Water utilities and quarries run 75 kW pumps, conveyors and hoists in wet, dusty halls that are hosed down. They need a wall-mounted variable frequency drive cabinet beside each motor, because a dry switch room and long motor cables cost more than the drive. Electricians wire it in place from below. Plant staff inspect it yearly.

The maker builds power electronics in its own sheet-metal shop. It makes 2,000 drives a year and can spend EUR 400,000 on tooling. Two fitters build each drive with hand tools.

| Need | Target or limit |
|---|---|
| Motor | 75 kW, 135 A; 200 A for 60 s |
| Supply | 380 to 480 V, three-phase, 100 kA prospective; the site's 200 A high-speed fuses let 15 kA peak through |
| Braking | external resistor, 7 ohm |
| Surroundings | 40 °C, IP55 |
| Size | at most 370 wide, 960 high, 350 mm deep |
| Mass | at most 65 kg |
| Existing wall bolts | four M10, 200 mm apart across, 840 mm up |
| Power cables | up to 95 mm², lugs for M10 with 28 mm palms, tightened to 30 N m; earth lugs for M8 |
| Cable entry | glands: two M63, one M40, two M20; at least 150 mm from entry to power terminals |
| Yearly look at the terminals | one screwdriver, no loose fasteners, nothing live within a finger's reach |
| Stored charge | below 60 V within 10 minutes of isolation |
| Parts that dirt wears out | exchanged without exposing the electronics to dust |
| Transport | 15 g shock |
| Conducted interference | IEC 61800-3, category C3 |
| Factory cost | EUR 2,500 |

---

**What the brief loads the cabinet with**

I design for 150 A continuous and 225 A for 60 s, about a tenth over the motor's needs. That means about 140 A from the mains and 160 A in the DC link. At 2.1% of 75 kW, the loss is about 1,575 W. Braking may lift the link to 800 V, so the resistor draws 800 / 7 = 114 A.

**Decisions**

1. **Outside air takes the heat, but never meets the electronics.** A closed box at the size limit has 1.64 m² of wall. At 5.5 W/m²K and 30 K that sheds 270 W, a sixth of the loss. So a welded partition 135 mm from the wall parts an open air duct from a sealed front compartment. A duct beside the electronics loses: a 105 mm deep heat sink leaves about 260 mm of the permitted width, and nine terminals at 31.5 mm pitch need 284 mm.

2. **The hot, bulky parts share the duct.** From the bottom up come inlet grille, capacitor cans, heat sink, choke and fans. The choke's windings alone lose about 100 W (8 m of 41 mm² strip, 4 milliohm, 160 A), which would otherwise heat the sealed air. Each can passes the partition in a rubber grommet. The choke coils are cast in epoxy up through the partition, so nothing live is bare in the wet duct. About 115 W stays inside, by estimate; a small fan stirs it against the walls.

3. **A passive rectifier, for cost.** Nobody asks for power to be fed back, and an active front end would need a second set of IGBT modules. Three thyristor/diode modules rectify. Their firing angle is advanced gradually to charge the link, which saves a charging contactor and resistor.

4. **Six cans and a two-coil choke smooth the link.** At 480 V the rectified peak is 679 V, too much for one 450 V can. Two in series and three in parallel give 3 × 4,700 / 2 = 7,050 µF. The choke has 16 turns in each rail and two 3 mm gaps, so 160 A gives µ0 × 32 × 160 / 0.006 = 1.1 T.

5. **Flat plates join cans and IGBTs.** Separate bars 30 mm apart over 0.28 m have about 0.2 µH. At 2 kA/µs that adds 400 V to the 800 V link, all that a 1,200 V module bears. Two layers of 2.5 mm copper plate with 0.5 mm polyester between them keep the loop small. The film stands 5 mm past the sides of the front layer.

6. **Skived fins.** The sink has 52 fins, 89 high and 300 long, with 4.8 mm gaps: 2 × 52 × 0.089 × 0.3 = 2.8 m². A gap ratio of 18 to 1 is beyond an ordinary extrusion. A 15 K air rise needs 1,575 / (1.13 × 1,005 × 15) = 0.092 m³/s, or 330 m³/h, at about 4 m/s between the fins. Three 92 mm fans hang from a tray that lifts out of the duct's open top.

7. **Nine power studs in one row.** Bays 28.9 mm wide take the 28 mm palms. The studs stand 167 mm above the entry plate. The mains terminals sit 26 mm further forward, so their bars cross the motor bars with 23 mm between faces. For the interference limit, the mains bars share a common-mode core and feed a filter board. Most bars are 20 × 3 mm copper: 150 A gives 2.5 A/mm². Beside their standoff holes the mains bars reach 3.6 A/mm² and the DC return bars 4.1.

8. **Two covers and a clear shield.** The upper cover carries the keypad and six screws. The lower comes off with six captive quarter-turn studs, and two tongues carry it meanwhile. A bent polycarbonate shield behind it shows the terminals and is meant to keep fingers out. Control wires run in front of its set-back half.

9. **The seal sets the latch springs.** Cover bosses stop on the rim, so ribs squeeze the 4 mm foam to 2.6 mm, or 35%. Each spring has a rate of 8.9 N/mm and is compressed 4.6 mm: 41 N, or 245 N for six. The foam should take about 210 N.

10. **Beams under the choke.** At 15 g its 11 kg pulls with 1,620 N, 405 N at each of four studs. Each stud is 100 mm from a beam's end. A 26 × 20 × 2.5 mm channel sees 40,600 / 417 = 97 MPa across its stud holes, without the partition's help. A 100 mm strip of the bare 1.5 mm partition would see over 1,000 MPa.

**Making 2,000 a year**

- Chassis: mostly 1.5 mm steel, laser cut, bent, welded and powder coated. This needs no press tools, which keeps the tooling money for mouldings. The 1.5 mm sheets that form laps in the damp duct, where powder cannot reach, are galvanised.
- Covers and bezel: moulded PC-ABS V0, with draft, 3 mm cover walls and thin ribs.
- Terminal blocks: glass-filled PBT, moulded round their studs.
- Thirteen bars and links: copper, laser cut, deburred and tinned; bent where levels differ.
- Heat sink: extruded T bar, skived, then milled and tapped. A land at each end bolts it down for milling.
- Gaskets and guards: cut on steel-rule dies.
- Bought: power modules, cans, fans, current sensors, display, control terminals and standard hardware.

**Assembly, back to front**

1. Press in nuts and studs, weld and coat the chassis, and rivet on the latch cams.
2. Lower the choke down the duct and bolt it to its beams. Slide the sink up from below and screw it to the partition.
3. Fit modules, cans and clamps, then DC bars, link plates and gate board.
4. Fit the terminal plate with its blocks, then the motor bars with sensors, and the mains bars with filter.
5. Fit the board deck, guards, cross rail and shield. The 20 harnesses are connected from step 2 to step 7, as their ends become reachable.
6. Fit fan tray, grille and gland plate.
7. Test earth and insulation, then close both covers.

**Check against the brief**

| Target | Verdict |
|---|---|
| Motor current | To be tested in a heat run; the 225 A peak is 318 A, on 400 A modules |
| Supply and fault | To be tested; 15 kA puts about 66 MPa into a mains bar |
| Braking | To be tested; 114 A on a 150 A chopper |
| 40 °C, IP55 | To be tested; sink estimated at 75 °C |
| Size | Met: 330 × 865 × 313.5 mm, over keys and flanges; 370 × 960 × 350 allowed |
| Mass | Estimated at 55 kg; to be weighed |
| Wall bolts | Met: keyholes above, open slots below, 200 × 840 mm |
| Power and earth lugs | Fit met: 28.9 mm bays, M10 studs, two free M8 earth studs; 30 N m to be tested |
| Glands and cable room | Met: all five holes, 167 mm where 150 is needed |
| Yearly look | Tool and captive studs met. Finger access is open: the shield ends 101 mm below the studs, so an 80 mm finger from below reaches the lugs' bare barrels. The shield must be longer or the barrels sleeved; then to be tested |
| Stored charge | Met by calculation: 8.2 kilohm across each 14,100 µF row takes 800 V to 60 V in 300 s, or 360 s with cans 20% high; the limit is 600 s |
| Parts that dirt wears out | Met: four screws and one plug free the three duct fans. The capacitors, which age with heat, come out only through the sealed space |
| Transport | Beams 97 MPa; whole drive to be tested |
| Interference | To be tested |
| Cost | Not costed. The passive rectifier and the chassis without press tools serve it; parts and fitting time must be priced against EUR 2,500 before release |
| Tooling | Not quoted; moulds, dies and the cam's casting tool must be added up against EUR 400,000 before any is ordered |

**Weak spots I accept**

- The latches have only 35 N in hand over the foam.
- At 1.5 times current the choke reaches 1.6 T, so its inductance sags during overload.
- Working on the terminals, unlike looking at them, means removing four loose shield screws.
- The bleed wires have no fuse, since a blown one would leave the link charged unnoticed. They are sleeved instead.
- The flyback supply, firing pulses and gate drivers still have to be proved on the bench.
- Twenty harnesses cost fitting time.

design.py (build123d, millimetres) builds the pieces and their assembly, and ends with product, the parts list, where each made piece names the folder of its shop programs. Its other words: bodies: what moves as one, the first standing still; joins: how the copies of a body hold; joints: a tree, each at 0 in the pose drawn; after: joints that move first; holds_by: the pair that keeps a setting, or hand, or load; springs: their two ends; order: each copy with the way it comes from, and how far; show: about six seconds of the product at work; stands: false if it is held, hung or bolted down; mounted: what a wall, door or bench holds; comes_out: pulls right out; bends: pressed aside as the other moves; yearly: how many are made in a year; spec: the ratings, loads, sizes and flows of such a product; turn: leaves its place by turning; drives: what moves each axis; tools: tool points with their payload; harnesses: wires and cables with their ends, holds and runs, cut to length. Part 1 of 5:

FILE: design.py
"""Wall-mounted IP55 variable frequency drive, 400 V, 75 kW, 150 A.

Places are given as x (right of the middle), z (up) and d (out from the wall, so y = -d).
Most pieces are built as they lie when the drive is on its back: X along x, Y along z, Z along d.
A piece's DATUM is the place (x, z, d) of its origin.
"""
import math
from functools import cache

from build123d import *


def grid(xs, zs):
    return [(x, z) for z in zs for x in xs]


def pair(offset, middle=0):
    return (middle - offset, middle + offset)


def about(centres, offsets):
    return [(x + u, z + v) for x, z in centres for u, v in offsets]


# ---- Standard hardware, by thread size
PITCH = {3: 0.5, 4: 0.7, 5: 0.8, 6: 1, 8: 1.25, 10: 1.5}
CLEAR = {3: 3.4, 4: 4.5, 5: 5.5, 6: 6.6, 8: 9, 10: 10.5}
PAN_HEAD = {2.2: (4.2, 1.8), 2.9: (5.5, 2.4), 3: (5.6, 2.4), 3.5: (6.6, 2.9), 4: (8, 3.1), 5: (9.5, 3.7), 6: (12, 4.6)}
CAP_HEAD = {6: (10, 5), 8: (13, 6)}  # across, key
NUT = {4: (7, 3.2), 5: (8, 4.7), 6: (10, 5.2), 8: (13, 6.8), 10: (16, 8.4)}  # across flats, high
CLINCH = {3: (4.2, 6.3, 1.5), 4: (5.4, 7.9, 2), 5: (6.4, 8.7, 2), 6: (8.7, 11, 4)}  # hole, body, high
CLINCH_SHANK = 0.9
BAR_STANDOFF = 7.1  # clinch standoff M4, across
CONICAL = {4: (4.3, 9, 1), 6: (6.4, 14, 1.5), 8: (8.4, 18, 2), 10: (10.5, 23, 2.5)}  # DIN 6796: bore, outside, thick
SEAL_WASHER, BONDED_SEAL = {5: (5.3, 10, 1), 6: (6.4, 12, 1.6)}, (6.7, 11, 1)
PLAIN_WASHER = (5.3, 10, 1)  # ISO 7089 M5
SERRATED_WASHER, SAFETY_WASHER = (4.3, 8, 0.5), (6.4, 10, 0.7)
LOCK_COLLAR = (6.6, 5.6, 5)  # ISO 10511 M4: across at its foot and top, high over all
BLIND_NUT = (5.2, 10.3, 7.1)  # M4: barrel across and high, depth of thread
SPACER_THREAD = {4: 8, 5: 10}

# ---- Chassis
WIDTH, HEIGHT, DEPTH = 330, 865, 313.5
HALF = WIDTH / 2
SHEET, PLATE = 1.5, 3  # every bend has an inside radius of one thickness
INNER = HALF - SHEET
BOX_BOTTOM, BOX_TOP, SEAM = 30, 830, 457
BACK = 2 * SHEET  # front face of the back plate
DUCT = 135  # depth of the air duct; the heat sink's face lies here
BAY = DUCT + SHEET  # back of the sealed compartment
RIM = 290
RIM_WIDTH, END_LIP, REAR_LIP = 18, 20, 22
TOP_GUSSET, BOTTOM_GUSSET, GUSSET_TIP = 24, 75, 6
WALL_BOLT_X = pair(100)  # M10 wall bolts
KEYHOLE, KEYHOLE_SLOT, KEYHOLE_Z = 22, 11, 832.5
WALL_BOLT_Z = (12.5, 852.5)
FLANGE_HEIGHT = 80
NOTCH_X, NOTCH_WIDTH, NOTCH_Z = pair(103.5), 53, (26, 819)
LUG_X, LUG_Z, LUG_WIDTH, LUG_REACH = pair(60), 833, 22, 20
LUG_HOLE = 13.5  # takes a lifting eye M6
GUIDE, GUIDE_END = 27, 567  # face and upper end of the air guide
RAIL_HALF, RAIL_FLANGE, RAIL_SCREW = 31, 12, (136, 20.5)
RAIL_SCREWS = grid(pair(RAIL_SCREW[0]), pair(RAIL_SCREW[1], SEAM))
GRILLE_SLOT, GRILLE_PITCH, GRILLE_COUNT = (50, 9), (12, 53), (26, 2)
GRILLE_SCREWS = grid((-110, 0, 110), (14, 146))  # (x, d)
DRAINS, DRAIN = grid(pair(55), [14]), 6  # (x, d); they empty the pocket behind the air guide
GLAND_D = 233
GLAND_PLATE, GLAND_OPENING, GLAND_EAR = (306, 102), (260, 82), 20
GLAND_EARS = grid(pair(45), pair(39, GLAND_D))  # (x, d)
GLAND_SCREWS = grid(pair(142), pair(39, GLAND_D)) + GLAND_EARS
GLANDS = {63: [(-86, GLAND_D), (-3, GLAND_D)], 40: [(98, 218)], 20: grid(pair(15, 98), [258])}  # the control cables enter in front of the shield
GLAND_NUT = {63: (70, 6), 40: (46, 5), 20: (24, 4)}
PLUG_THREAD = 12
FOAM, FOAM_SET = 3, 2  # gaskets, free and squeezed
GLAND_PLATE_Z = BOX_BOTTOM - FOAM_SET - PLATE
GASKET_STOP = (5.3, 10, FOAM_SET)
GLAND_BOND = (55, 214)  # (x, d) of the gland plate's earth stud M8

# ---- Covers
COVER_WALL, COVER_GAP, COVER_DRAFT = 3, 0.5, 3
CROWN, CROWN_RISE = 312, 5
COVER_CORNER, COVER_EDGE = 5, 2.5
COVER_ROOT, SEAT_ROOT = 1, 0.4  # radii of the inside corners, and of those round a washer
UPPER_SPAN, LOWER_SPAN = (SEAM + COVER_GAP, BOX_TOP), (BOX_BOTTOM, SEAM - COVER_GAP)
FIXING_X, WELL = 136, 13.2
UPPER_FIXING_Z, LOWER_FIXING_Z = (501, 644, 787), (71, 242, 413)
COVER_SCREWS, LATCHES = grid(pair(FIXING_X), UPPER_FIXING_Z), grid(pair(FIXING_X), LOWER_FIXING_Z)
SCREW_SEAT, LATCH_SEAT = 302, RIM + COVER_WALL
LATCH_TICKS, TICK_FLOOR = {14: (9, 1), 21: (1, 6)}, 308.1  # sizes by height over each latch: its slot lies level when locked, upright when free
EAR_X, EAR_HALF = 127, 21  # the rim widens at each fixing
FIELD_WIDTH, FIELD_FLOOR, FIELD_SLOPE = 95, 309, 30
UPPER_FIELD, LOWER_FIELD = (468.5, 622.5), (40.5, 440.5)
SEAL_RIBS, SEAL_WIDTH, SEAL_FREE, SEAL_SET, SEAL_CORNER = (7.5, 12), 7, 4, 2.6, 18  # ribs and corners' centres, from the edge
TONGUES, TONGUE, TONGUE_TIP, TONGUE_SLOT = grid(pair(85), [436]), (24, 1.4), 275, (26, 2.6)  # on the lower cover; in the cross rail
JOINT_TAPE = (14, 30, 0.2)
RIB, UPPER_RIB_TIP, LOWER_RIB_TIP, LOWER_RIBS = 1.6, 299.5, 295, 9

# ---- Quarter-turn latches
STUD_TOP, STUD_HEAD, STUD_HEAD_HEIGHT, STUD_EDGE, STUD_SLOT = 308, 12, 3.5, 0.6, (2, 1.8)
STUD_SHANK, STUD_SHOULDER, STUD_TIP, STUD_PUSH = 6, 7, 280, 2  # the shoulder is 0.6 under the spring's bore
CROSS_PIN, CROSS_PIN_LENGTH = 2.5, 12
CAM_HEIGHT, CAM_FLANGE, CAM_DETENT, CAM_RIVET = 5, 2.5, 1, 12
PIN_D = RIM - SHEET - CAM_HEIGHT + CAM_DETENT - CROSS_PIN / 2
CAM_RIVETS = about(LATCHES, grid([0], pair(CAM_RIVET)))
SPRING_WIRE, SPRING_OUTER, SPRING_COILS, SPRING_FREE = 1.2, 10, 3, 14.5
CUP_SEAT, CUP_HEIGHT, CUP_FLOOR = 12.5, 7, 1.6
CUP_BARB, CUP_BARBS, CUP_LIP = 13, 3, 5.6  # across the barbs, their number; bore of the lip
SPRING_SEAT = LATCH_SEAT + CUP_FLOOR
SPRING_FITTED = STUD_TOP - STUD_HEAD_HEIGHT - SPRING_SEAT

# ---- Keypad
KEYPAD_Z, BEZEL, BEZEL_FACE, BEZEL_EDGE = 562.5, (81, 105), 313, 1.8
BEZEL_WALL, BEZEL_ROOT = 2, 0.5
POCKET, POCKET_FLOOR = (86, 110), 300
KEYPAD_SEAL, KEYPAD_SEAL_SET, KEYPAD_SEAL_WIDTH = 2, 1.3, 4.5
BEZEL_SCREWS = grid(pair(34), pair(46.5, KEYPAD_Z))
FOIL_SIZE, FOIL_BAR = (76, 46.5), 3
FOIL, WINDOW, WINDOW_LAP = 0.25, 0.5, 2
WINDOW_SEAT = BEZEL_FACE - FOIL - WINDOW
FOIL_Z = pair((FOIL_SIZE[1] + FOIL_BAR) / 2, KEYPAD_Z)  # keys, display
DISPLAY_Z, DISPLAY_OPENING, DISPLAY = 588, (63, 33.5), (66, 35.5)
KEY, KEY_PITCH, KEYS_Z, KEY_FLANGE, KEY_TRAVEL = (11.6, 10.6), (14, 13), 543.5, 1, 0.8
KEY_ROWS = pair(KEY_PITCH[1] / 2, KEYS_Z)
KEYS = {"start": (-KEY_PITCH[0], KEY_ROWS[1]), "menu": (0, KEY_ROWS[1]), "up": (KEY_PITCH[0], KEY_ROWS[1]),
        "stop": (-KEY_PITCH[0] / 2, KEY_ROWS[0]), "down": (KEY_PITCH[0] / 2, KEY_ROWS[0])}
KEY_FOOT = BEZEL_FACE - BEZEL_WALL - KEY_FLANGE
BOARD, LEAD = 1.6, 3  # boards, and the leads that pass them
DISPLAY_PINS = [(2.54 * k, DISPLAY_Z - 15) for k in range(-3, 4)]
KEYPAD_BOARD_FACE, MAT, MAT_SQUEEZE = 305.5, (50, 34, 1.2), 0.3
PILL, PILL_PROUD = (3, 0.5), 0.2  # across, thick
# Eight screws close round the sealing rib keep the board flat, and 0.18 to 0.28 of the mat's squeeze
KEYPAD_BOARD_SCREWS = grid(pair(30), (KEYS_Z - 10, KEYS_Z + 21)) + grid(pair(11), pair(21, KEYS_Z))

# ---- Fans
MAIN_FAN, STIRRING_FAN = (92, 38, 82.5), (80, 25, 71.5)  # square, deep, hole pitch
FAN_HUB = 0.225  # its radius, as a share of the square
FAN_BLADES, FAN_RINGS, FAN_RING_PITCH, FAN_SLOT, FAN_STRUT = 7, 3, 8, 6, 4
FAN_X, FAN_D, TRAY_Z = (-96, 0, 96), 80, 795
TRAY_LIP, TRAY_BACK = TRAY_Z + 15, 27  # the tray is a trough, with a lip toward the wall
BOLT_ROOM = 24  # the lip's notches for the wall bolts
LEDGE, LEDGE_X, LEDGE_D = (19, 100), 151, pair(35, FAN_D)
TRAY_SCREWS = grid(pair(LEDGE_X), LEDGE_D)  # (x, d)
FAN_SCREWS = about(grid(FAN_X, [FAN_D]), grid(pair(MAIN_FAN[2] / 2), pair(MAIN_FAN[2] / 2)))  # (x, d)
FAN_SOCKET, FAN_SOCKET_BODY, FAN_SOCKET_FLANGE, FAN_SOCKET_ENDS = (-142, 686), (20, 38), (30, 66, 4), (DUCT - 18, BAY + 24)
FAN_SOCKET_HOLES = grid([0], pair(27))
FAN_SOCKET_STUDS = about([FAN_SOCKET], FAN_SOCKET_HOLES)

# ---- Heat sink and power modules
SINK_Z, SINK, SINK_BASE = 415, (310, 300), 16
FIN, FIN_PITCH, FIN_HEIGHT, FIN_COUNT = 1.2, 6, 89, 52
SINK_WINDOW, SINK_REBATE, SINK_CORNER, CHIP_ROOM = (280, 254), 8, 2, 2
SINK_LAND, LAND_HOLES = (15, 9), grid((-130, 0, 130), pair(158))  # a clamping land at each end: long, thick
SINK_ROWS = pair(136, SINK_Z)
SINK_SPACERS = grid(pair(134), SINK_ROWS[:1])
SINK_SCREWS = grid((-67, 0, 67), SINK_ROWS) + grid(pair(134), SINK_ROWS[1:])
MODULE_HEIGHT, MODULE_PAD, MODULE_LID, TERMINAL_DEPTH = 30, 7, 23, 12
IGBT_X, CHOPPER_X, INVERTER_Z = (-64, 0, 64), 120, 350
RECTIFIER_X, RECTIFIER_Z = (-120, -85, -50), 490
PITCH_62, HOLES_62 = 28, grid(pair(24), pair(46.5))  # module 62: terminals, fixing holes
PITCH_34, HOLES_34 = 23, grid([0], pair(40))  # module 34
GATE_TAB_X, GATE_TAB_62, GATE_TAB_34 = (8.5, 13), 49, 45
GATE_PAIR_X = sum(GATE_TAB_X) / 2
GATE_SOCKET, GATE_CAVITY, GATE_LEAD_IN = (10, 7), (2.2, 4), 0.9
IGBTS, RECTIFIERS, CHOPPER = grid(IGBT_X, [INVERTER_Z]), grid(RECTIFIER_X, [RECTIFIER_Z]), (CHOPPER_X, INVERTER_Z)
MODULE_SCREWS = about(IGBTS, HOLES_62) + about([*RECTIFIERS, CHOPPER], HOLES_34)
GATE_SOCKETS = about(IGBTS, grid(pair(GATE_PAIR_X), [GATE_TAB_62])) + about([CHOPPER], [(GATE_PAIR_X, GATE_TAB_34)])
OUTPUTS = about(IGBTS, [(0, -PITCH_62)]) + about([CHOPPER], [(0, -PITCH_34)])  # U, V, W, brake
IGBT_PLUS, CHOPPER_PLUS = about(IGBTS, [(0, PITCH_62)]), (CHOPPER_X, INVERTER_Z + PITCH_34)
RECTIFIER_AC, RECTIFIER_MINUS = about(RECTIFIERS, [(0, -PITCH_34)]), about(RECTIFIERS, [(0, PITCH_34)])
SOT, SOT_FOOT, SOT_THREAD = (25.4, 38, 12), 2, 8  # module SOT-227
SOT_HOLES, SOT_TERMINALS = grid([0], pair(30.1 / 2)), grid(pair(12.7 / 2), pair(15 / 2))
RESISTOR, RESISTOR_TOP = (108, 505), DUCT + SOT[2]
RESISTOR_SCREWS, RESISTOR_LEADS = about([RESISTOR], SOT_HOLES), about([RESISTOR], SOT_TERMINALS[:3])  # minus, middle, plus
THERMISTOR, THERMISTOR_LUG = (-8, 455), 1
SNUBBER_TAB = 1
BUS = DUCT + MODULE_HEIGHT  # level of every module, capacitor and choke terminal

# ---- Capacitor bank: two in series, three in parallel
CAN, CAN_LENGTH, CAN_TERMINALS, CAN_POST = 76.9, 130, 31.7, 5
CAN_X, CAN_Z, CAN_HOLE = (-88, 0, 88), (108, 200), 83
CAN_SEAL_FLANGE, CAN_SEAL_BARB, CAN_SEAL_SKIRT, CAN_SEAL_GRIP = 87.4, 1.2, 12, 0.75  # the grommet round each can
CUP_PEG, CUP_BEAD, BEAD_SQUEEZE = 12, 60, 1
CANS = grid(CAN_X, CAN_Z)
CAN_TOP = BUS - CAN_POST
CAN_PLUS = grid(CAN_X, [CAN_Z[0] - CAN_TERMINALS / 2])
CAN_MIDDLE = grid(CAN_X, (CAN_Z[0] + CAN_TERMINALS / 2, CAN_Z[1] - CAN_TERMINALS / 2))
CAN_MINUS = grid(CAN_X, [CAN_Z[1] + CAN_TERMINALS / 2])
CLAMP, CLAMP_WALL = (266, 91), 2.5
CLAMP_SLEEVE = (5.3, 8, FOAM_SET + CLAMP_WALL)
CLAMP_HOLES = grid(pair(121), pair(37.5)) + grid(pair(44), pair(30))
CLAMP_STUDS = about(grid([0], CAN_Z), CLAMP_HOLES)

# ---- DC choke: two U cores with a gap, and a coil in each rail
CHOKE_Z, CHOKE_D = 662, 87
LEG, STACK, CORE_GAP = 40, 54, 3
YOKE_X = CORE_GAP / 2 + 1.5 * LEG
CASTING_BORE, CASTING_WALL, CASTING_LENGTH, CASTING_PAD = (LEG + 0.8, STACK + 2), 2.5, 82, 30
COIL_BUILD, COIL_LENGTH, COIL_TURNS, COIL_STRIP, LINK_AMPS = 12, 68, 16, (33, 1.25), 160
COIL_Z = pair(LEG, CHOKE_Z)  # plus, minus
COIL_FACE = CHOKE_D + CASTING_BORE[1] / 2 + CASTING_WALL + COIL_BUILD
CHOKE_POST, CHOKE_POST_X, CHOKE_POST_TAP, CHOKE_GROMMET = 16, 20, 17, (24.8, 30)
CHOKE_POST_FOOT, CHOKE_POST_DRILL = (17, 20), (6.8, 20)  # across flats or across, long
TURRET, TURRET_TOP = 25, BUS - 10  # the resin round each post
CHOKE_POSTS = grid(pair(CHOKE_POST_X), COIL_Z)
CORE_BOLT, CHOKE_FOOT, STRAP, STRAP_WIDTH = 35, 73, 6, 30
CHOKE_SOLE = DUCT - BONDED_SEAL[2]  # a seal lies between each foot and the partition
BEAM, BEAM_SHEET, BEAM_Z = (26, 20), 2.5, pair(CHOKE_FOOT, CHOKE_Z)  # wide, high; 8.5 behind the bars
CORE_BOLTS, CHOKE_STUDS = grid(pair(YOKE_X), pair(CORE_BOLT, CHOKE_Z)), grid(pair(YOKE_X), BEAM_Z)

# ---- Bars and the laminated link
BAR, BAR_WIDTH, LINK, FILM, FILM_LAP, RING = 3, 20, 2.5, 0.5, 5, 14
PLUS_LEVEL = BUS + LINK + FILM
LINK_TOP = PLUS_LEVEL + LINK
LINK_HALF, LINK_Z, LINK_RELIEF, STUD_RELIEF = 116, (80, 386), 30, 22
TAIL_X, TAIL_WIDTH, TAIL_FORK, TAIL_JOINT = 32, 22, 412, 456
FEED_WIDTH, MINUS_RETURN_X = 16, 60
MINUS_FEED_X = sum(RECTIFIER_X[1:]) / 2 + GATE_PAIR_X  # midway between two modules' gate tabs, 7 from each
PLUS_JOINT, MINUS_JOINT = (CHOKE_POST_X, TAIL_JOINT), (MINUS_RETURN_X, TAIL_JOINT)
PLUS_TAIL, MINUS_TAIL = ([(TAIL_X, INVERTER_Z), (TAIL_X, TAIL_FORK), (x, z - 16), (x, z + 11)] for x, z in (PLUS_JOINT, MINUS_JOINT))
INSULATORS = grid((CHOKE_POST_X, MINUS_RETURN_X), [525])
INSULATOR, INSULATOR_GRIP = 17, (19, 8)  # its ends across; its hexagon across and high
INSERT, INSERT_WAIST, INSERT_NUT, INSERT_STUD = 9, (8, 2), (12, 10), (8, 8)  # hexagon; groove; body and thread of each
POST_EDGE = 0.5
MIDDLE_TAP = (LINK_HALF + 17, CAN_MIDDLE[-1][1])  # for the bleed resistor

# ---- Power terminals: L1 L2 L3, U V W, DC- DC+ BR
TERMINAL_Z, POLE, BLOCK_X = 195, 31.5, (-97.5, 0, 97.5)  # each bay takes the 28 palm of a DIN 46235 lug for 95 mm2
MAINS_X, MOTOR_X, BRAKE_X = ((x - POLE, x, x + POLE) for x in BLOCK_X)
SPACER, SHIELD_SPACER, LONG_SPACER, GATE_SPACER, SHELF_SHEET = 50, 55, 100, 45, 2.5
SHELF = BAY + SPACER  # underside of the terminal plate
SHELF_TOP = SHELF + SHELF_SHEET
SHELF_SPACERS = grid(pair(140), (103, 160))
BLOCK, BLOCK_HEIGHT, BARRIER, BLOCK_WALL, BLOCK_SCREW = (97, 52), 17, 26, 3, 17
BARRIER_WALL, BLOCK_ROOT = (2.6, 2), 0.8  # at its root and tip; radius of the inside corners
BLOCK_BOSS, BLOCK_PILOT, PILOT_DEPTH = 7.5, 2.9, 13  # for tapping screws 3.5
BLOCK_HOLES = grid(pair(POLE / 2), pair(BLOCK_SCREW))
BLOCK_SCREWS = about(grid(BLOCK_X, [TERMINAL_Z]), BLOCK_HOLES)
BOLT_LENGTH = 25  # stud M10, for lugs with a 10.5 hole
BOLT_HEAD, BOLT_WAIST, BOLT_PROUD = (19, 13), (16, 2), 0.5  # its hexagon and groove, across and high; out of the block
RISER, RISER_Z, RISER_WIDTH = 26, (160, 240), 54
RISER_SCREWS = grid(pair(18, BLOCK_X[0]), (RISER_Z[0] - 10, RISER_Z[1] + 10))
MOTOR_LEVEL = SHELF_TOP + BLOCK_HEIGHT
MAINS_LEVEL = MOTOR_LEVEL + RISER
BAR_END, MOTOR_JOG, MAINS_JOG, MAINS_STEP = TERMINAL_Z - 12, (238, 273), (412, 437), 450
DC_STEP, DC_STUD_Z = 231, 249
DC_STUDS = grid(BRAKE_X[:2], [DC_STUD_Z])
EARTH_STUDS, EARTH_STUD_LENGTH = grid((-45, 28, 62), [60]), 30  # stud M8 for mains, motor and gland plate; a socket wrench passes the floor's lip
EARTH_RAIL_HALF, EARTH_RAIL_TOP, EARTH_TAB, EARTH_RAIL_GAP = 158, 62, 20, 3
SENSOR, SENSOR_Z, SENSOR_FOOT = (40, 18, 36), 288, 3
SENSOR_HOLES = grid(pair(16), [13.5])
SENSOR_SCREWS = about(grid(IGBT_X, [SENSOR_Z]), SENSOR_HOLES)
SHIELD_POSTS, LONG_POST = [SHELF_SPACERS[1], *grid((-28, 97), [280])], (-49, 103)  # all clear of the lugs
LINK_GUARD_X, LINK_GUARD_Z, SPACER_ROOM = (106, INNER - 2), (50, 167), 12
LINK_GUARD_SCREWS = grid(pair(116), [76]) + grid(pair(134), [132])
SHIELD_D = SHELF_TOP + SHIELD_SPACER
SHIELD_X, SHIELD_Z, SHIELD_STEP, LATCH_ROOM = (-148.5, 156), (94, 292, 431), -39.5, 16

# ---- Mains filter
CORE_WINDOW, CORE_BUILD, CORE_HEIGHT, CORE_RADIUS, CASE_WALL = (93, 16), 10, 20, 16, 2
CASE_FOOT, CASE_SCREWS = (10, 2.5, 11), grid(pair(POLE / 2, BLOCK_X[0]), [231.5])  # the screws lie between the bars
FILTER_POSTS, FILTER_EARTH = grid(MAINS_X, (275, 390)), (-137, 298)

# ---- Deck and boards: centre, size, fixing holes
DECK = SHELF_TOP + SPACER
DECK_HALF, DECK_Z, DECK_LEG_Z, DECK_FLANGE, STANDOFF = 108, (291, 788), 575, 11, 10
DECK_NOTCH_X, DECK_NOTCH_Z = (-39, -28), (415, 432, 475)  # round the filter board and the mains bars
BOARD_FACE = DECK + STANDOFF + BOARD
DECK_POSTS, DECK_STUDS = grid((-32, 97), [298]), grid(pair(117.5), (620, 768))
STIRRER, STIRRER_PLATE, STIRRER_WINDOW = (56, 560), (86, 112), (82, 86)
STIRRER_BACK, STIRRER_PLATE_SCREWS = DECK + SHEET - STIRRING_FAN[1], about([STIRRER], grid([0], pair(50)))
STIRRER_SCREWS = about([STIRRER], grid(pair(STIRRING_FAN[2] / 2), pair(STIRRING_FAN[2] / 2)))
FILTER_BOARD = ((BLOCK_X[0], 347), (96, 158), FILTER_POSTS)
FUSE_POSTS = grid((CHOKE_POST_X, MINUS_RETURN_X), pair(26, 573))  # in the return bars
FUSE_BOARD = (((CHOKE_POST_X + MINUS_RETURN_X) / 2, 573), (80, 64), FUSE_POSTS)
GATE_BOARD = ((29, 416), (254, 52), [*grid((-90, 121), [437]), *grid((-8, 88), [435]), (103, 404)])
GATE_CHANNELS, GATE_SLOT = grid([*(x + u for x in IGBT_X for u in pair(16)), CHOPPER_X + 5.5], [418]), (24, 1.6)
GATE_APRON = 4  # the strip along its lower edge, which carries DC+ to the upper drivers
GATE_PINS = [(x - GATE_PAIR_X, 0) for x in GATE_TAB_X]
CONTROL_BOARD = ((37, 362), (126, 104), grid(pair(57, 37), pair(46, 362)))
INRUSH_BOARD = ((-52, 555), (92, 100), grid(pair(40, -52), pair(44, 555)))
SUPPLY_BOARD = ((0, 722), (196, 124), grid((-92, 0, 92), pair(56, 722)))
DECK_STANDOFFS = CONTROL_BOARD[2] + INRUSH_BOARD[2] + SUPPLY_BOARD[2]
GUARD, GUARD_X, GUARD_Z = 2, (60, INNER - 2), (305, 430)
GUARD_TAB_X, GUARD_TAB_Z = (104, INNER - 6), 265
GUARD_SCREWS, WALL_SCREWS = (grid([x], pair(36, CONTROL_BOARD[0][1])) for x in (97, -30))
WALL_Z, WALL_TOPS, WALL_FOOT = (294, SEAM - RAIL_HALF - 2, 475), (RIM - 1, 271), (-23.5, (308, 414))  # the filter's guard

# ---- Sockets of the boards: place and turn on the board, nets from pin 1 on
PHASES = ("L1", "L2", "L3")
SENSE_NETS = ("SENSE1", None, "SENSE2", None, "SENSE3")
MAINS_FEED_NETS = ("FEED1", None, None, "FEED2", None, None, "FEED3")
FIRING_NETS = ("GATE1", "GATE2", "GATE3", *["CATHODE"] * 3)
INRUSH_NETS = ("+24V_INRUSH", "GND", "CHARGE", "CHARGED")
CONTROL_NETS = ("+24V_CONTROL", "FAN_PWM", "TACH1", "TACH2", "TACH3", "GND", "CHARGE", "CHARGED", "LINK_P", "LINK_N")
FAN_NETS = (*(net for k in "123" for net in (f"+24V_FAN{k}", f"PULSE{k}")), *("GND", "SPEED") * 3)
STIRRER_NETS = ("+24V_STIRRER", "GND")
GATES = ("UH", "UL", "VH", "VL", "WH", "WL", "BR")
RIBBON_NETS = (*["+24V_GATE"] * 2, "GND", "GND", *(f"PWM_{gate}" for gate in GATES), "GND", "FAULT", "READY", "NTC", "GND")
THERMISTOR_NETS, KEYPAD_NETS = ("NTC", "GND"), ("+5V", "GND", "KEYPAD_A", "KEYPAD_B")
SENSOR_NETS = (*(net for phase in "UVW" for net in ("+5V", "GND", f"HALL_{phase}")), None)
FIELDBUS_NETS = ("CAN_H", "CAN_L", "GND", "RS485_A", "RS485_B", None, None, "GND")  # RJ45 as CiA 303-1 and Modbus have it
SOCKETS = {
    "Filter board": {"J1": ((-44, -54.5, 90), ("PE",)), "J2": ((0, 73.5, 0), SENSE_NETS), "J3": ((33.5, 73.5, 0), MAINS_FEED_NETS)},
    "Link fuse board": {"J1": ((-7, 0, 90), ("DC+",)), "J2": ((7, -12, 90), ("DC-",))},
    "Inrush board": {"J1": ((0, 44, 0), INRUSH_NETS), "J2": ((-39.5, -10, 90), FIRING_NETS), "J3": ((-14, -44.5, 180), SENSE_NETS)},
    "Supply board": {"J1": ((90, 34, 90), ("DC+",)), "J2": ((90, -32, 90), ("DC-",)), "J3": ((-91.5, 0, 90), FAN_NETS),
                     "J4": ((-4, -45, 90), STIRRER_NETS), "J5": ((-52, -56, 0), INRUSH_NETS), "J6": ((-22, -55.5, 180), CONTROL_NETS),
                     "J7": ((30, 56.5, 0), MAINS_FEED_NETS)},
    "Gate board": {"J1": ((39, 21, 90), RIBBON_NETS), "J2": ((-51, 19.5, 0), THERMISTOR_NETS), "J3": ((121.5, -16.5, 90), ("BRAKE",)),
                   "J4": ((74, -26.5, 0), ("DC+",))},
    "Control board": {"J1": ((-39, 45.5, 0), CONTROL_NETS), "J2": ((-17, 46, 0), SENSOR_NETS), "J3": ((3, 46, 0), KEYPAD_NETS),
                      "J4": ((31, 46, 90), RIBBON_NETS), "J5": ((55, 29, -90), FIELDBUS_NETS)},
    "Keypad board": {"J1": ((16, -8, 0), KEYPAD_NETS)},
}
# The installer's terminals on the control board, pluggable 5.08; placed by the middle of their pins
CONTROL_TERMINALS = {
    "J6": ((-30, -42, 0), ("+10V", "AI1", "AI2", "GND", "AO1", "AO2", "GND")),
    "J7": ((10, -42, 0), ("+24V_USER", "DI1", "DI2", "DI3", "DI4", "DI5", "DI_COMMON")),
    "J8": ((40, -42, 0), ("STO1", "+24V_USER", "STO2")),
    "J9": ((53, -20, 90), ("NO1", "COMMON1", "NC1")), "J10": ((53, 2, 90), ("NO2", "COMMON2", "NC2")),
}
# Right-angle Micro-Fit and RJ45 sockets snap into holes of their own: places, diameter
PEGS = {SENSE_NETS: (grid(pair(3.85), [0.35]), 3), FIRING_NETS: ([(0, 1.75)], 3), CONTROL_NETS: (grid(pair(3.85), [1.75]), 3),
        FAN_NETS: (grid(pair(5.35), [1.75]), 3), FIELDBUS_NETS: (grid(pair(6.35), [2.4]), 3.25), MAINS_FEED_NETS: (grid(pair(6.85), [0.35]), 3)}

# ---- Flyback converter on the supply board; places are the board's
FLYBACK = (9, 14)
PIN_ROWS, PIN_GRID, BOBBIN_PIN, BOBBIN_PIN_SEAT = pair(15.24), 5.08, 1, 3  # coil former ETD 39
BOBBIN_PINS = [(x, k * PIN_GRID) for x, steps in zip(PIN_ROWS, ((3.5, 2.5, -2.5, -3.5), (-3.5, -2.5, -0.5, 3.5))) for k in steps]
FLYBACK_AXIS, FLYBACK_GAP, FLYBACK_TURNS = 19, 0.6, (64, 8)
ETD, ETD_WINDOW = (39.1, 12.5, 19.8), (30.1, 14.6)  # half core ETD 39: wide, thick, long; across, deep
BOBBIN_BORE, BOBBIN_TUBE, BOBBIN_FLANGE, BOBBIN_LENGTH, BOBBIN_ROOM, BOBBIN_RAIL = 13, 15.4, 28.9, 28, 25.4, (17.5, 41, 4.5)
BOBBIN_ROOT = 0.5
FLYBACK_LAYERS = (BOBBIN_TUBE, 18.6, 19.6, 24.4)  # diameters between primary, barrier and secondary
SWITCHES = {"Flyback transistor": (40, -12, -90), "Flyback diode": (-20, 30, 90)}  # middle of the leads, turn
SWITCH_LEADS = (3, 2)
TO247, TO247_BACK, TO247_HOLE, TO247_PITCH, THERMAL_PAD = (15.9, 5, 21), 2.4, 21, 5.45, 0.3
COOLER_FACE = TO247_BACK + THERMAL_PAD
COOLER_LENGTH, COOLER_WEB, COOLER_REACH, COOLER_FOOT, COOLER_FIN, COOLER_FINS = 36, 4.5, 24, (6, 12), 2, (8, 16, 24, 32)
COOLER_HOLES = grid(pair(12), [sum(COOLER_FOOT) / 2])

# ---- What holds the wiring
TIE_SLOT, TIE_BRIDGE, TIE_MOUNT = (5, 2.5), 4, (19, 5)
TRAY_TIES = grid((-124, -28, 80.5), [16])  # (x, d)
LEG_TIES = grid((600, 650), [215])  # (z, d), in the deck's right leg
BLEED_MOUNTS, FIRING_MOUNT = grid([150.5], (245, 350, 455)), (545, 222)  # (x, z) on the partition; (z, d) on the left side
FIELD_MOUNTS = grid((110, 195, 280), [262])  # (z, d) on the right side, for the installer's control cables
FEED_TIES, SENSOR_TIE, KEYPAD_TIE = grid([3], (480, 590)), (20, 421), (40, 490)  # in the deck
MAINS_FEED_TIES = [*grid([-45], (492, 590)), (-20, 680), (30, 770)]  # behind the deck, which parts this feed from the safe wiring
STIRRER_LEAD, SENSOR_LEAD, RIBBON_LEAD = (30, 632), (20, 454), (68, 454)
LEAD_GROMMET, RIBBON_GROMMET = (14, 20), (28, 34)  # bore, hole

# ---- Tapped holes of the heat sink, by thread: depth, places
SINK_TAPS = {6: (11, MODULE_SCREWS + INSULATORS), 5: (11.5, SINK_SCREWS + SINK_SPACERS), 4: (10.5, [*GATE_BOARD[2], THERMISTOR, *RESISTOR_SCREWS])}


def terminal_bar(x, jog, end, levels, more_holes=(), past=11):
    """A bar from the stud at x, with a sideways jog between two heights, to an M6 screw at end."""
    path = [(x, BAR_END), (x, jog[0]), (end[0], jog[1]), (end[0], end[1] + past)]
    return ([(path, BAR_WIDTH)], levels,
            [([(x, TERMINAL_Z)], CLEAR[10]), ([end], CLEAR[6]), *more_holes])


def stepped(start, z, end):
    return [(0, start), (z, start), (z, end), (HEIGHT, end)]


# ---- Copper bars: centre lines (x, z) with their widths, underside (z, d), holes
RECTIFIER_EDGE, MINUS_FEED_Z = RECTIFIER_X[0] - 10, RECTIFIER_Z + PITCH_34 + 3
BARS = {
    **{f"Mains bar L{k + 1}": terminal_bar(x, MAINS_JOG, RECTIFIER_AC[k], stepped(MAINS_LEVEL, MAINS_STEP, BUS),
                                           [(FILTER_POSTS[k::3], BAR_STANDOFF)], past=7) for k, x in enumerate(MAINS_X)},
    **{f"Motor bar {phase}": terminal_bar(x, MOTOR_JOG, end, [(0, MOTOR_LEVEL)]) for phase, x, end in zip("UVW", MOTOR_X, OUTPUTS)},
    "Brake bar": terminal_bar(BRAKE_X[2], MOTOR_JOG, OUTPUTS[3], [(0, MOTOR_LEVEL)]),
    "Minus link": terminal_bar(BRAKE_X[0], (TERMINAL_Z, DC_STEP), DC_STUDS[0], stepped(MOTOR_LEVEL, DC_STEP, BUS + LINK)),
    "Plus link": terminal_bar(BRAKE_X[1], (TERMINAL_Z, DC_STEP), DC_STUDS[1], stepped(MOTOR_LEVEL, DC_STEP, LINK_TOP)),
    "Plus feed bar": ([([(RECTIFIER_EDGE, RECTIFIER_Z), (-CHOKE_POST_X, RECTIFIER_Z)], FEED_WIDTH),
                       ([(-CHOKE_POST_X, RECTIFIER_Z - 8), (-CHOKE_POST_X, COIL_Z[0] + 12)], BAR_WIDTH)],
                      [(0, BUS)], [(CHOKE_POSTS[:1], CLEAR[8]), (RECTIFIERS, CLEAR[6])]),
    "Minus feed bar": ([([(RECTIFIER_EDGE, MINUS_FEED_Z), (RECTIFIER_X[-1] + 10, MINUS_FEED_Z)], BAR_WIDTH),
                        ([(MINUS_FEED_X, MINUS_FEED_Z), (MINUS_FEED_X, COIL_Z[1])], FEED_WIDTH),
                        ([(MINUS_FEED_X - FEED_WIDTH / 2, COIL_Z[1]), (12 - CHOKE_POST_X, COIL_Z[1])], BAR_WIDTH)],
                       [(0, BUS)], [(CHOKE_POSTS[2:3], CLEAR[8]), (RECTIFIER_MINUS, CLEAR[6])]),
    "Plus return bar": ([([(CHOKE_POST_X, TAIL_JOINT - 11), (CHOKE_POST_X, COIL_Z[0] + 12)], BAR_WIDTH)],
                        [(0, BUS)], [([PLUS_JOINT], 6), (INSULATORS[:1], CLEAR[6]), (CHOKE_POSTS[1:2], CLEAR[8]), (FUSE_POSTS[::2], BAR_STANDOFF)]),
    "Minus return bar": ([([(MINUS_RETURN_X, TAIL_JOINT - 11), (MINUS_RETURN_X, COIL_Z[1]), (CHOKE_POST_X - 12, COIL_Z[1])], BAR_WIDTH)],
                         [(0, BUS + LINK), (TAIL_JOINT + 20, BUS + LINK), (TAIL_JOINT + 40, BUS), (HEIGHT, BUS)],
                         [([MINUS_JOINT, INSULATORS[1]], CLEAR[6]), (CHOKE_POSTS[3:], CLEAR[8]), (FUSE_POSTS[1::2], BAR_STANDOFF)]),
}

DATUM = {
    "side": (HALF, HEIGHT / 2, 0), "back plate": (0, HEIGHT / 2, SHEET), "top flange": (0, HEIGHT, 0), "bottom flange": (0, 0, 0),
    "partition": (0, SINK_Z, DUCT), "roof": (0, BOX_TOP, DUCT), "floor": (0, BOX_BOTTOM, DUCT), "air guide": (0, BOX_BOTTOM, GUIDE),
    "earth rail": (0, BOX_BOTTOM + SHEET, SHELF), "fan ledge": (INNER, TRAY_Z, sum(LEDGE_D) / 2), "rail seat": (0, SEAM, RIM - 2 * SHEET),
    "cross rail": (0, SEAM, RIM), "grille": (0, BOX_BOTTOM, DUCT / 2), "gland plate": (0, GLAND_PLATE_Z, GLAND_D), "fan tray": (0, TRAY_Z, FAN_D),
    "upper cover": (0, sum(UPPER_SPAN) / 2, RIM), "lower cover": (0, sum(LOWER_SPAN) / 2, RIM),
    "bezel": (0, KEYPAD_Z, POCKET_FLOOR), "key foil": (0, FOIL_Z[0], BEZEL_FACE - FOIL), "display foil": (0, FOIL_Z[1], BEZEL_FACE - FOIL),
    "key mat": (0, KEYS_Z, KEYPAD_BOARD_FACE), "keypad board": (0, KEYPAD_Z, KEYPAD_BOARD_FACE - BOARD),
    "sink": (0, SINK_Z, DUCT), "minus plate": (0, INVERTER_Z, BUS), "middle plate": (0, sum(CAN_Z) / 2, BUS),
    "film": (0, INVERTER_Z, BUS + LINK), "plus plate": (0, INVERTER_Z, PLUS_LEVEL),
    "terminal plate": (0, TERMINAL_Z, SHELF), "riser": (BLOCK_X[0], TERMINAL_Z, SHELF_TOP), "shield": (0, TERMINAL_Z, SHIELD_D),
    "core case": (BLOCK_X[0], RISER_Z[1], MAINS_LEVEL + BAR / 2), "deck": (0, DECK_LEG_Z, DECK),
    "guard": (DECK_HALF, INVERTER_Z, DECK + SHEET), "filter guard": (SHIELD_STEP, INVERTER_Z, DECK + SHEET),
    "stirrer plate": (*STIRRER, DECK + SHEET), "link guard": (0, LINK_GUARD_Z[0], SHELF_TOP + GUARD / 2),
}
ORIGIN = (0, 0, 0)
ON_BASE, FROM_TOP = (Align.CENTER, Align.CENTER, Align.MIN), (Align.CENTER, Align.CENTER, Align.MAX)
CUT, KEEP = Mode.SUBTRACT, Mode.INTERSECT


# ---- Places, sketch planes and features that many pieces share

def at(x, z, d, turn=0):
    """Z toward the viewer."""
    return Location((x, -d, z), (90, 0, turn))


def behind(x, z, d):
    """Z toward the wall."""
    return Location((x, -d, z), (-90, 0, 0))


def upright(x, z, d):
    return Location((x, -d, z))


def hanging(x, z, d):
    return Location((x, -d, z), (180, 0, 0))


def front(datum, d=None):
    """Sketch in (x, z) at depth d; it extrudes toward the viewer."""
    return Plane((-datum[0], -datum[1], 0 if d is None else d - datum[2]), x_dir=(1, 0, 0), z_dir=(0, 0, 1))


def flank(datum, x):
    """Sketch in (z, d) at x; it extrudes to the right."""
    return Plane((x - datum[0], -datum[1], -datum[2]), x_dir=(0, 1, 0), z_dir=(1, 0, 0))


def level(datum, z):
    """Sketch in (x, d) at height z; it extrudes downward."""
    return Plane((-datum[0], z - datum[1], -datum[2]), x_dir=(1, 0, 0), z_dir=(0, -1, 0))


def patch(us, vs, radius=0, mode=Mode.ADD):
    """A rectangle between two pairs of limits."""
    size = abs(us[1] - us[0]), abs(vs[1] - vs[0])
    with Locations((sum(us) / 2, sum(vs) / 2)):
        if radius:
            RectangleRounded(*size, radius, mode=mode)
        else:
            Rectangle(*size, mode=mode)


def holes(points, diameter, mode=CUT):
    with Locations(*points):
        Circle(diameter / 2, mode=mode)


def tie_bridges(points, turn=0, mode=CUT):
    """Two slots for a cable tie; the bundle runs along the first axis, as turned."""
    with Locations(*[Location(place, turn) for place in points]), GridLocations(0, TIE_BRIDGE + TIE_SLOT[1], 1, 2):
        SlotOverall(*TIE_SLOT, mode=mode)


def outline(points, radii=(), mode=Mode.ADD):
    """A closed figure; radii round its corners in turn."""
    clockwise = sum(a[0] * b[1] - b[0] * a[1] for a, b in zip(points, [*points[1:], points[0]])) < 0
    with BuildSketch() as figure:
        Polygon(*(points[::-1] if clockwise else points), align=None)
        for point, radius in zip(points, radii):
            if radius:
                fillet(figure.vertices().sort_by_distance((*point, 0))[0], radius)
    add(figure.sketch, mode=mode)


def headings(path):
    return [(Vector(b) - Vector(a)).normalized() for a, b in zip(path, path[1:])]


def beside(path, gap):
    """The path moved to its left, with mitred corners."""
    normals = [Vector(-way.Y, way.X) for way in headings(path)]
    shifts = [(a + b) * (gap / (1 + a.dot(b))) for a, b in zip([normals[0], *normals], [*normals, normals[-1]])]
    return [(u + shift.X, v + shift.Y) for (u, v), shift in zip(path, shifts)]


def folded(path, thickness):
    """Section of a bent sheet. The path is one of its faces; the metal lies to its left."""
    ways = headings(path)
    near = [2 * thickness if a.cross(b).Z > 0 else thickness for a, b in zip(ways, ways[1:])]
    far = [3 * thickness - radius for radius in near]
    outline([*path, *beside(path, thickness)[::-1]], [0, *near, 0, 0, *far[::-1], 0])


def track(path, width, radius=2):
    """Outline of a flat bar along its centre line."""
    ways = headings(path)
    path = [path[0], *(p for p, a, b in zip(path[1:], ways, ways[1:]) if abs(a.cross(b).Z) > 1e-6), path[-1]]
    outline([*beside(path, -width / 2), *beside(path, width / 2)[::-1]], [radius] * 2 * len(path))


def drafted(datum, centre, size, radius, span, angle, mode=Mode.ADD):
    """A block that has its size at span[0], and widens by the angle on the way to span[1]."""
    sections = []
    for d, grow in zip(span, (0, abs(span[1] - span[0]) * math.tan(math.radians(angle)))):
        with BuildSketch(front(datum, d)) as section:
            patch(pair(size[0] / 2 + grow, centre[0]), pair(size[1] / 2 + grow, centre[1]), radius and radius + grow)
        sections.append(section.sketch)
    loft(sections, ruled=True, mode=mode)


def bosses(datum, points, diameter, span, angle=0, mode=Mode.ADD):
    """Round bosses or bores that have their diameter at span[0], and widen by the angle on the way to span[1]."""
    height = abs(span[1] - span[0])
    radii = [diameter / 2, diameter / 2 + height * math.tan(math.radians(angle))]
    with Locations(front(datum, min(span))), Locations(*points):
        if angle:
            Cone(*(radii if span[1] > span[0] else radii[::-1]), height, align=ON_BASE, mode=mode)
        else:
            Cylinder(diameter / 2, height, align=ON_BASE, mode=mode)


def roots(part, z):
    """The inside corners in which walls, ribs and bosses rise from the flat faces at this Z."""
    faces = part.faces().filter_by(Plane.XY).filter_by_position(Axis.Z, *pair(0.01, z))
    return [edge for face in faces for edge in face.edges()
            if any(part.is_inside(edge @ 0.5 + (face.normal_at() + face.normal_at().cross(edge % 0.5) * way) * 0.1) for way in pair(1))]


def grown(size, margin):
    return (size[0] + 2 * margin, size[1] + 2 * margin)


def make_frame(outside, width, thickness, radius):
    """A flat rectangular ring; radius is that of the outer corners."""
    with BuildPart() as frame:
        with BuildSketch():
            RectangleRounded(*outside, radius)
            RectangleRounded(*grown(outside, -width), max(radius - width, 1), mode=CUT)
        extrude(amount=thickness)
    return frame.part


@cache
def make_ring(bore, outside, height):
    with BuildPart() as ring:
        Cylinder(outside / 2, height, align=ON_BASE)
        Hole(bore / 2)
    return ring.part


# ---- Chassis

def pin_passages(points, play=0.3):
    """A latch stud passes here with its cross pin upright."""
    with Locations(*points):
        Circle((STUD_SHANK + play) / 2)
        RectangleRounded(CROSS_PIN + play, CROSS_PIN_LENGTH + play, 0.6)


def make_right_side():
    """A channel: the rear lip laps the back plate, the front lip is the rim, with an ear at each cover fixing."""
    datum = DATUM["side"]
    low, high, edge = BOX_BOTTOM + SHEET, BOX_TOP - SHEET, RIM - SHEET
    lip = (BOX_BOTTOM + END_LIP, BOX_TOP - END_LIP)
    with BuildPart() as side:
        with BuildSketch(level(datum, HEIGHT)):
            folded([(HALF - REAR_LIP, 0), (HALF, 0), (HALF, edge)], SHEET)
        extrude(amount=HEIGHT)
        with BuildSketch(flank(datum, 0)):
            outline([(high, edge), (low, edge), (low, BOTTOM_GUSSET), (11, 16), (0, GUSSET_TIP), (0, 0),
                     (HEIGHT, 0), (HEIGHT, GUSSET_TIP), (high, TOP_GUSSET)], [SHEET + 0.5] * 2)
            patch(pair(4, high), (DUCT - 8, DUCT), 2, CUT)  # the roof seam runs out into this notch
            patch((lip[0] - SHEET, lip[1] + SHEET), (edge - 2 * SHEET, RIM), mode=CUT)  # bend reliefs
        extrude(amount=HALF, mode=KEEP)
        with BuildSketch(level(datum, lip[1])):
            folded([(HALF, RIM - 10), (HALF, RIM), (EAR_X, RIM)], SHEET)
        extrude(amount=lip[1] - lip[0])
        with BuildSketch(front(datum, edge)):
            for ears in (LOWER_FIXING_Z, UPPER_FIXING_Z):
                for below, above in zip(ears, ears[1:]):
                    patch((EAR_X - 10, HALF - RIM_WIDTH), (below + EAR_HALF, above - EAR_HALF), 2)
            holes(RAIL_SCREWS[1::2], CLEAR[4], Mode.ADD)
            holes(grid([FIXING_X], UPPER_FIXING_Z), CLINCH[6][0], Mode.ADD)
            pin_passages(LATCHES[1::2], 1.2)
            holes([(x, z) for x, z in CAM_RIVETS if x > 0], 3.1, Mode.ADD)
        extrude(amount=SHEET, mode=CUT)
    return side.part


def make_left_side():
    right = make_right_side()
    with BuildPart() as side:
        mirror(right, about=Plane.YZ)
    return side.part


def make_back_plate():
    """Notched round the wall bolts."""
    with BuildPart() as plate:
        with BuildSketch(front(DATUM["back plate"])):
            patch(pair(INNER - SHEET - 0.5), (0, HEIGHT))
            for x in NOTCH_X:
                patch(pair(NOTCH_WIDTH / 2, x), (-5, NOTCH_Z[0]), 1, CUT)
                patch(pair(NOTCH_WIDTH / 2, x), (NOTCH_Z[1], HEIGHT + 5), 1, CUT)
        extrude(amount=SHEET)
    return plate.part

def make_top_lug(drilled=True):
    """An equal angle on the back plate. The drive is hoisted by two of these, so that its keyholes stay free."""
    datum, leg = (0, LUG_Z, BACK), LUG_REACH - BACK
    with BuildPart() as lug:
        with BuildSketch(flank(datum, 0)):
            folded([(LUG_Z - leg, BACK), (LUG_Z, BACK), (LUG_Z, LUG_REACH)], PLATE)
        extrude(amount=LUG_WIDTH / 2, both=True)
        fillet(lug.edges().filter_by(Axis.Y).group_by(Axis.Z)[-1], 2)
        fillet(lug.edges().filter_by(Axis.Z).group_by(Axis.Y)[0], 5)
        if drilled:
            with BuildSketch(level(datum, LUG_Z)):
                holes([(0, LUG_HOLE)], CLEAR[6], Mode.ADD)
            extrude(amount=PLATE, mode=CUT)
    return lug.part


def make_top_flange():
    """Two keyholes for M10 wall bolts."""
    with BuildPart() as flange:
        with BuildSketch(front(DATUM["top flange"])):
            patch(pair(HALF - REAR_LIP - 0.5), (HEIGHT - FLANGE_HEIGHT, HEIGHT), 1)
            holes(grid(WALL_BOLT_X, [KEYHOLE_Z]), KEYHOLE)
            with Locations(*grid(WALL_BOLT_X, [(KEYHOLE_Z + WALL_BOLT_Z[1]) / 2])):
                SlotCenterToCenter(WALL_BOLT_Z[1] - KEYHOLE_Z, KEYHOLE_SLOT, rotation=90, mode=CUT)
        extrude(amount=SHEET)
    return flange.part


def make_bottom_flange():
    with BuildPart() as flange:
        with BuildSketch(front(DATUM["bottom flange"])):
            patch(pair(HALF - REAR_LIP - 0.5), (0, FLANGE_HEIGHT), 1)
            with Locations(*grid(WALL_BOLT_X, [0])):  # open slots for M10 wall bolts
                SlotCenterToCenter(2 * WALL_BOLT_Z[0], KEYHOLE_SLOT, rotation=90, mode=CUT)
        extrude(amount=SHEET)
    return flange.part


def make_partition():
    # Parts the air duct from the sealed compartment
    datum = DATUM["partition"]
    with BuildPart() as partition:
        with BuildSketch(level(datum, BOX_TOP - SHEET)):
            folded([(-INNER, DUCT + END_LIP), (-INNER, DUCT), (INNER, DUCT), (INNER, DUCT + END_LIP)], SHEET)
        extrude(amount=BOX_TOP - BOX_BOTTOM - 2 * SHEET)
        with BuildSketch(front(datum)):
            patch(pair(SINK_WINDOW[0] / 2), pair(SINK_WINDOW[1] / 2, SINK_Z), 3)
            for points, diameter in ((CANS, CAN_HOLE), (SINK_SCREWS + SINK_SPACERS, CLEAR[5]), (CLAMP_STUDS + DECK_STUDS + SHELF_SPACERS, 5),
                                     (CHOKE_STUDS, CLEAR[6]), (CHOKE_POSTS, CHOKE_GROMMET[1]), (FAN_SOCKET_STUDS, 4)):
                holes(points, diameter, Mode.ADD)
            with Locations(FAN_SOCKET):
                RectangleRounded(*grown(FAN_SOCKET_BODY, 0.3), 3)
        extrude(amount=SHEET, mode=CUT)
    return partition.part


def make_choke_beam():
    datum, (wide, high), half = (0, 0, BAY), BEAM, INNER - SHEET - 0.2
    with BuildPart() as beam:
        with BuildSketch(flank(datum, 0)):
            folded([(-wide / 2, BAY + high), (-wide / 2, BAY), (wide / 2, BAY), (wide / 2, BAY + high)], BEAM_SHEET)
        extrude(amount=half, both=True)
        with BuildSketch(level(datum, 0)):
            for x in pair(half):  # its floor stops short of the partition's bends
                patch(pair(2, x), (BAY, BAY + 2 * BEAM_SHEET + 1))
        extrude(amount=wide, both=True, mode=CUT)
        bosses(datum, grid(pair(YOKE_X), [0]), CLEAR[6], (BAY, BAY + BEAM_SHEET), mode=CUT)
    return beam.part


def make_roof():
    with BuildPart() as roof:
        with BuildSketch(flank(DATUM["roof"], -HALF)):
            folded([(BOX_TOP, DUCT), (BOX_TOP, RIM), (BOX_TOP - END_LIP + 0.3, RIM)], SHEET)
        extrude(amount=WIDTH)
    return roof.part


def cable_opening():
    # Four ears reach in between the glands, for the plate's middle screws
    with BuildSketch() as opening:
        patch(pair(GLAND_OPENING[0] / 2), pair(GLAND_OPENING[1] / 2, GLAND_D))
        holes(GLAND_EARS, GLAND_EAR)
        fillet(opening.vertices().filter_by(lambda corner: abs(corner.Y - GLAND_D) > GLAND_OPENING[1] / 2 - 0.1), 3)
    return opening.sketch


def make_floor():
    datum, opening = DATUM["floor"], cable_opening()
    with BuildPart() as floor:
        with BuildSketch(flank(datum, -HALF)):
            folded([(BOX_BOTTOM + END_LIP - 0.3, RIM), (BOX_BOTTOM, RIM), (BOX_BOTTOM, DUCT)], SHEET)
        extrude(amount=WIDTH)
        with BuildSketch(level(datum, BOX_BOTTOM + SHEET)):
            add(opening)
            holes(GLAND_SCREWS, CLINCH[5][0], Mode.ADD)
            holes(GRILLE_SCREWS[3:], CLINCH[4][0], Mode.ADD)
        extrude(amount=SHEET, mode=CUT)
    return floor.part


def make_air_guide():
    # Keeps the air between the fins and carries the capacitors' cups
    datum, half, foot, rear = DATUM["air guide"], INNER - 2 * SHEET, BACK + SHEET, GUIDE - SHEET
    low, high = BOX_BOTTOM + 6, GUIDE_END - 6
    with BuildPart() as guide:
        with BuildSketch(flank(datum, -half)):
            folded([(GUIDE_END + 34, foot), (GUIDE_END + 18, foot), (GUIDE_END, GUIDE), (BOX_BOTTOM, GUIDE), (BOX_BOTTOM, BACK)], SHEET)
        extrude(amount=2 * half)
        with BuildSketch(level(datum, high)):
            folded([(-INNER, rear + END_LIP), (-INNER, rear), (INNER, rear), (INNER, rear + END_LIP)], SHEET)
        extrude(amount=high - low)
        bosses(datum, CANS, CUP_PEG, (rear, GUIDE), mode=CUT)
        with BuildSketch(level(datum, BOX_BOTTOM + SHEET)):
            holes(GRILLE_SCREWS[:3], CLINCH[4][0], Mode.ADD)
            holes(DRAINS, DRAIN, Mode.ADD)
        extrude(amount=SHEET, mode=CUT)
    return guide.part


def make_earth_rail():
    # Carries the earth studs, and closes the gap under the terminal plate
    datum = DATUM["earth rail"]
    with BuildPart() as rail:
        with BuildSketch(flank(datum, 0)):
            folded([(EARTH_RAIL_TOP, SHELF), (datum[1], SHELF), (datum[1], SHELF - END_LIP)], SHEET)
        extrude(amount=EARTH_RAIL_HALF, both=True)
        bosses(datum, EARTH_STUDS, EARTH_TAB, (SHELF - SHEET, SHELF))
        bosses(datum, EARTH_STUDS, 8, (SHELF - SHEET, SHELF), mode=CUT)
    return rail.part


def make_fan_ledge():
    # The fan tray is screwed down on two of these
    datum = DATUM["fan ledge"]
    with BuildPart() as ledge:
        with BuildSketch(front(datum)):
            folded([(INNER, TRAY_Z - END_LIP), (INNER, TRAY_Z), (INNER - LEDGE[0], TRAY_Z)], SHEET)
        extrude(amount=LEDGE[1] / 2, both=True)
        with BuildSketch(level(datum, TRAY_Z)):
            holes(grid([LEDGE_X], LEDGE_D), CLINCH[4][0], Mode.ADD)
        extrude(amount=SHEET, mode=CUT)
    return ledge.part


def make_rail_seat():
    # Reaches from the cross rail behind the rim, so that the two come flush
    with BuildPart() as seat:
        with BuildSketch():
            patch((EAR_X - 25, RAIL_SCREW[0] + 9), pair(RAIL_SCREW[1] + 6.5), 2)
            holes(grid(RAIL_SCREW[:1], pair(RAIL_SCREW[1])), CLINCH[4][0])
        extrude(amount=SHEET)
    return seat.part


def make_cross_rail():
    # The land for both covers' gaskets along the seam; the lower cover hangs in its two slots
    low, high = pair(RAIL_HALF, SEAM)
    with BuildPart() as rail:
        with BuildSketch(flank(DATUM["cross rail"], 0)):
            folded([(high, RIM - RAIL_FLANGE), (high, RIM), (low, RIM), (low, RIM - RAIL_FLANGE)], SHEET)
        extrude(amount=EAR_X - 0.2, both=True)
        with BuildSketch(front(DATUM["cross rail"])), Locations(*TONGUES):
            RectangleRounded(*TONGUE_SLOT, 0.5)
        extrude(amount=-SHEET, mode=CUT)
    return rail.part


def make_inlet_grille():
    # Closes the foot of the duct
    with BuildPart() as grille:
        with BuildSketch(level(DATUM["grille"], BOX_BOTTOM)):
            patch(pair(INNER - 2), (BACK + 1, DUCT + END_LIP), 3)
            with Locations((0, (GUIDE + DUCT) / 2)), GridLocations(*GRILLE_PITCH, *GRILLE_COUNT):
                SlotOverall(*GRILLE_SLOT, rotation=90, mode=CUT)
            holes(GRILLE_SCREWS, CLEAR[4])
            holes(DRAINS, DRAIN)
        extrude(amount=PLATE)
    return grille.part
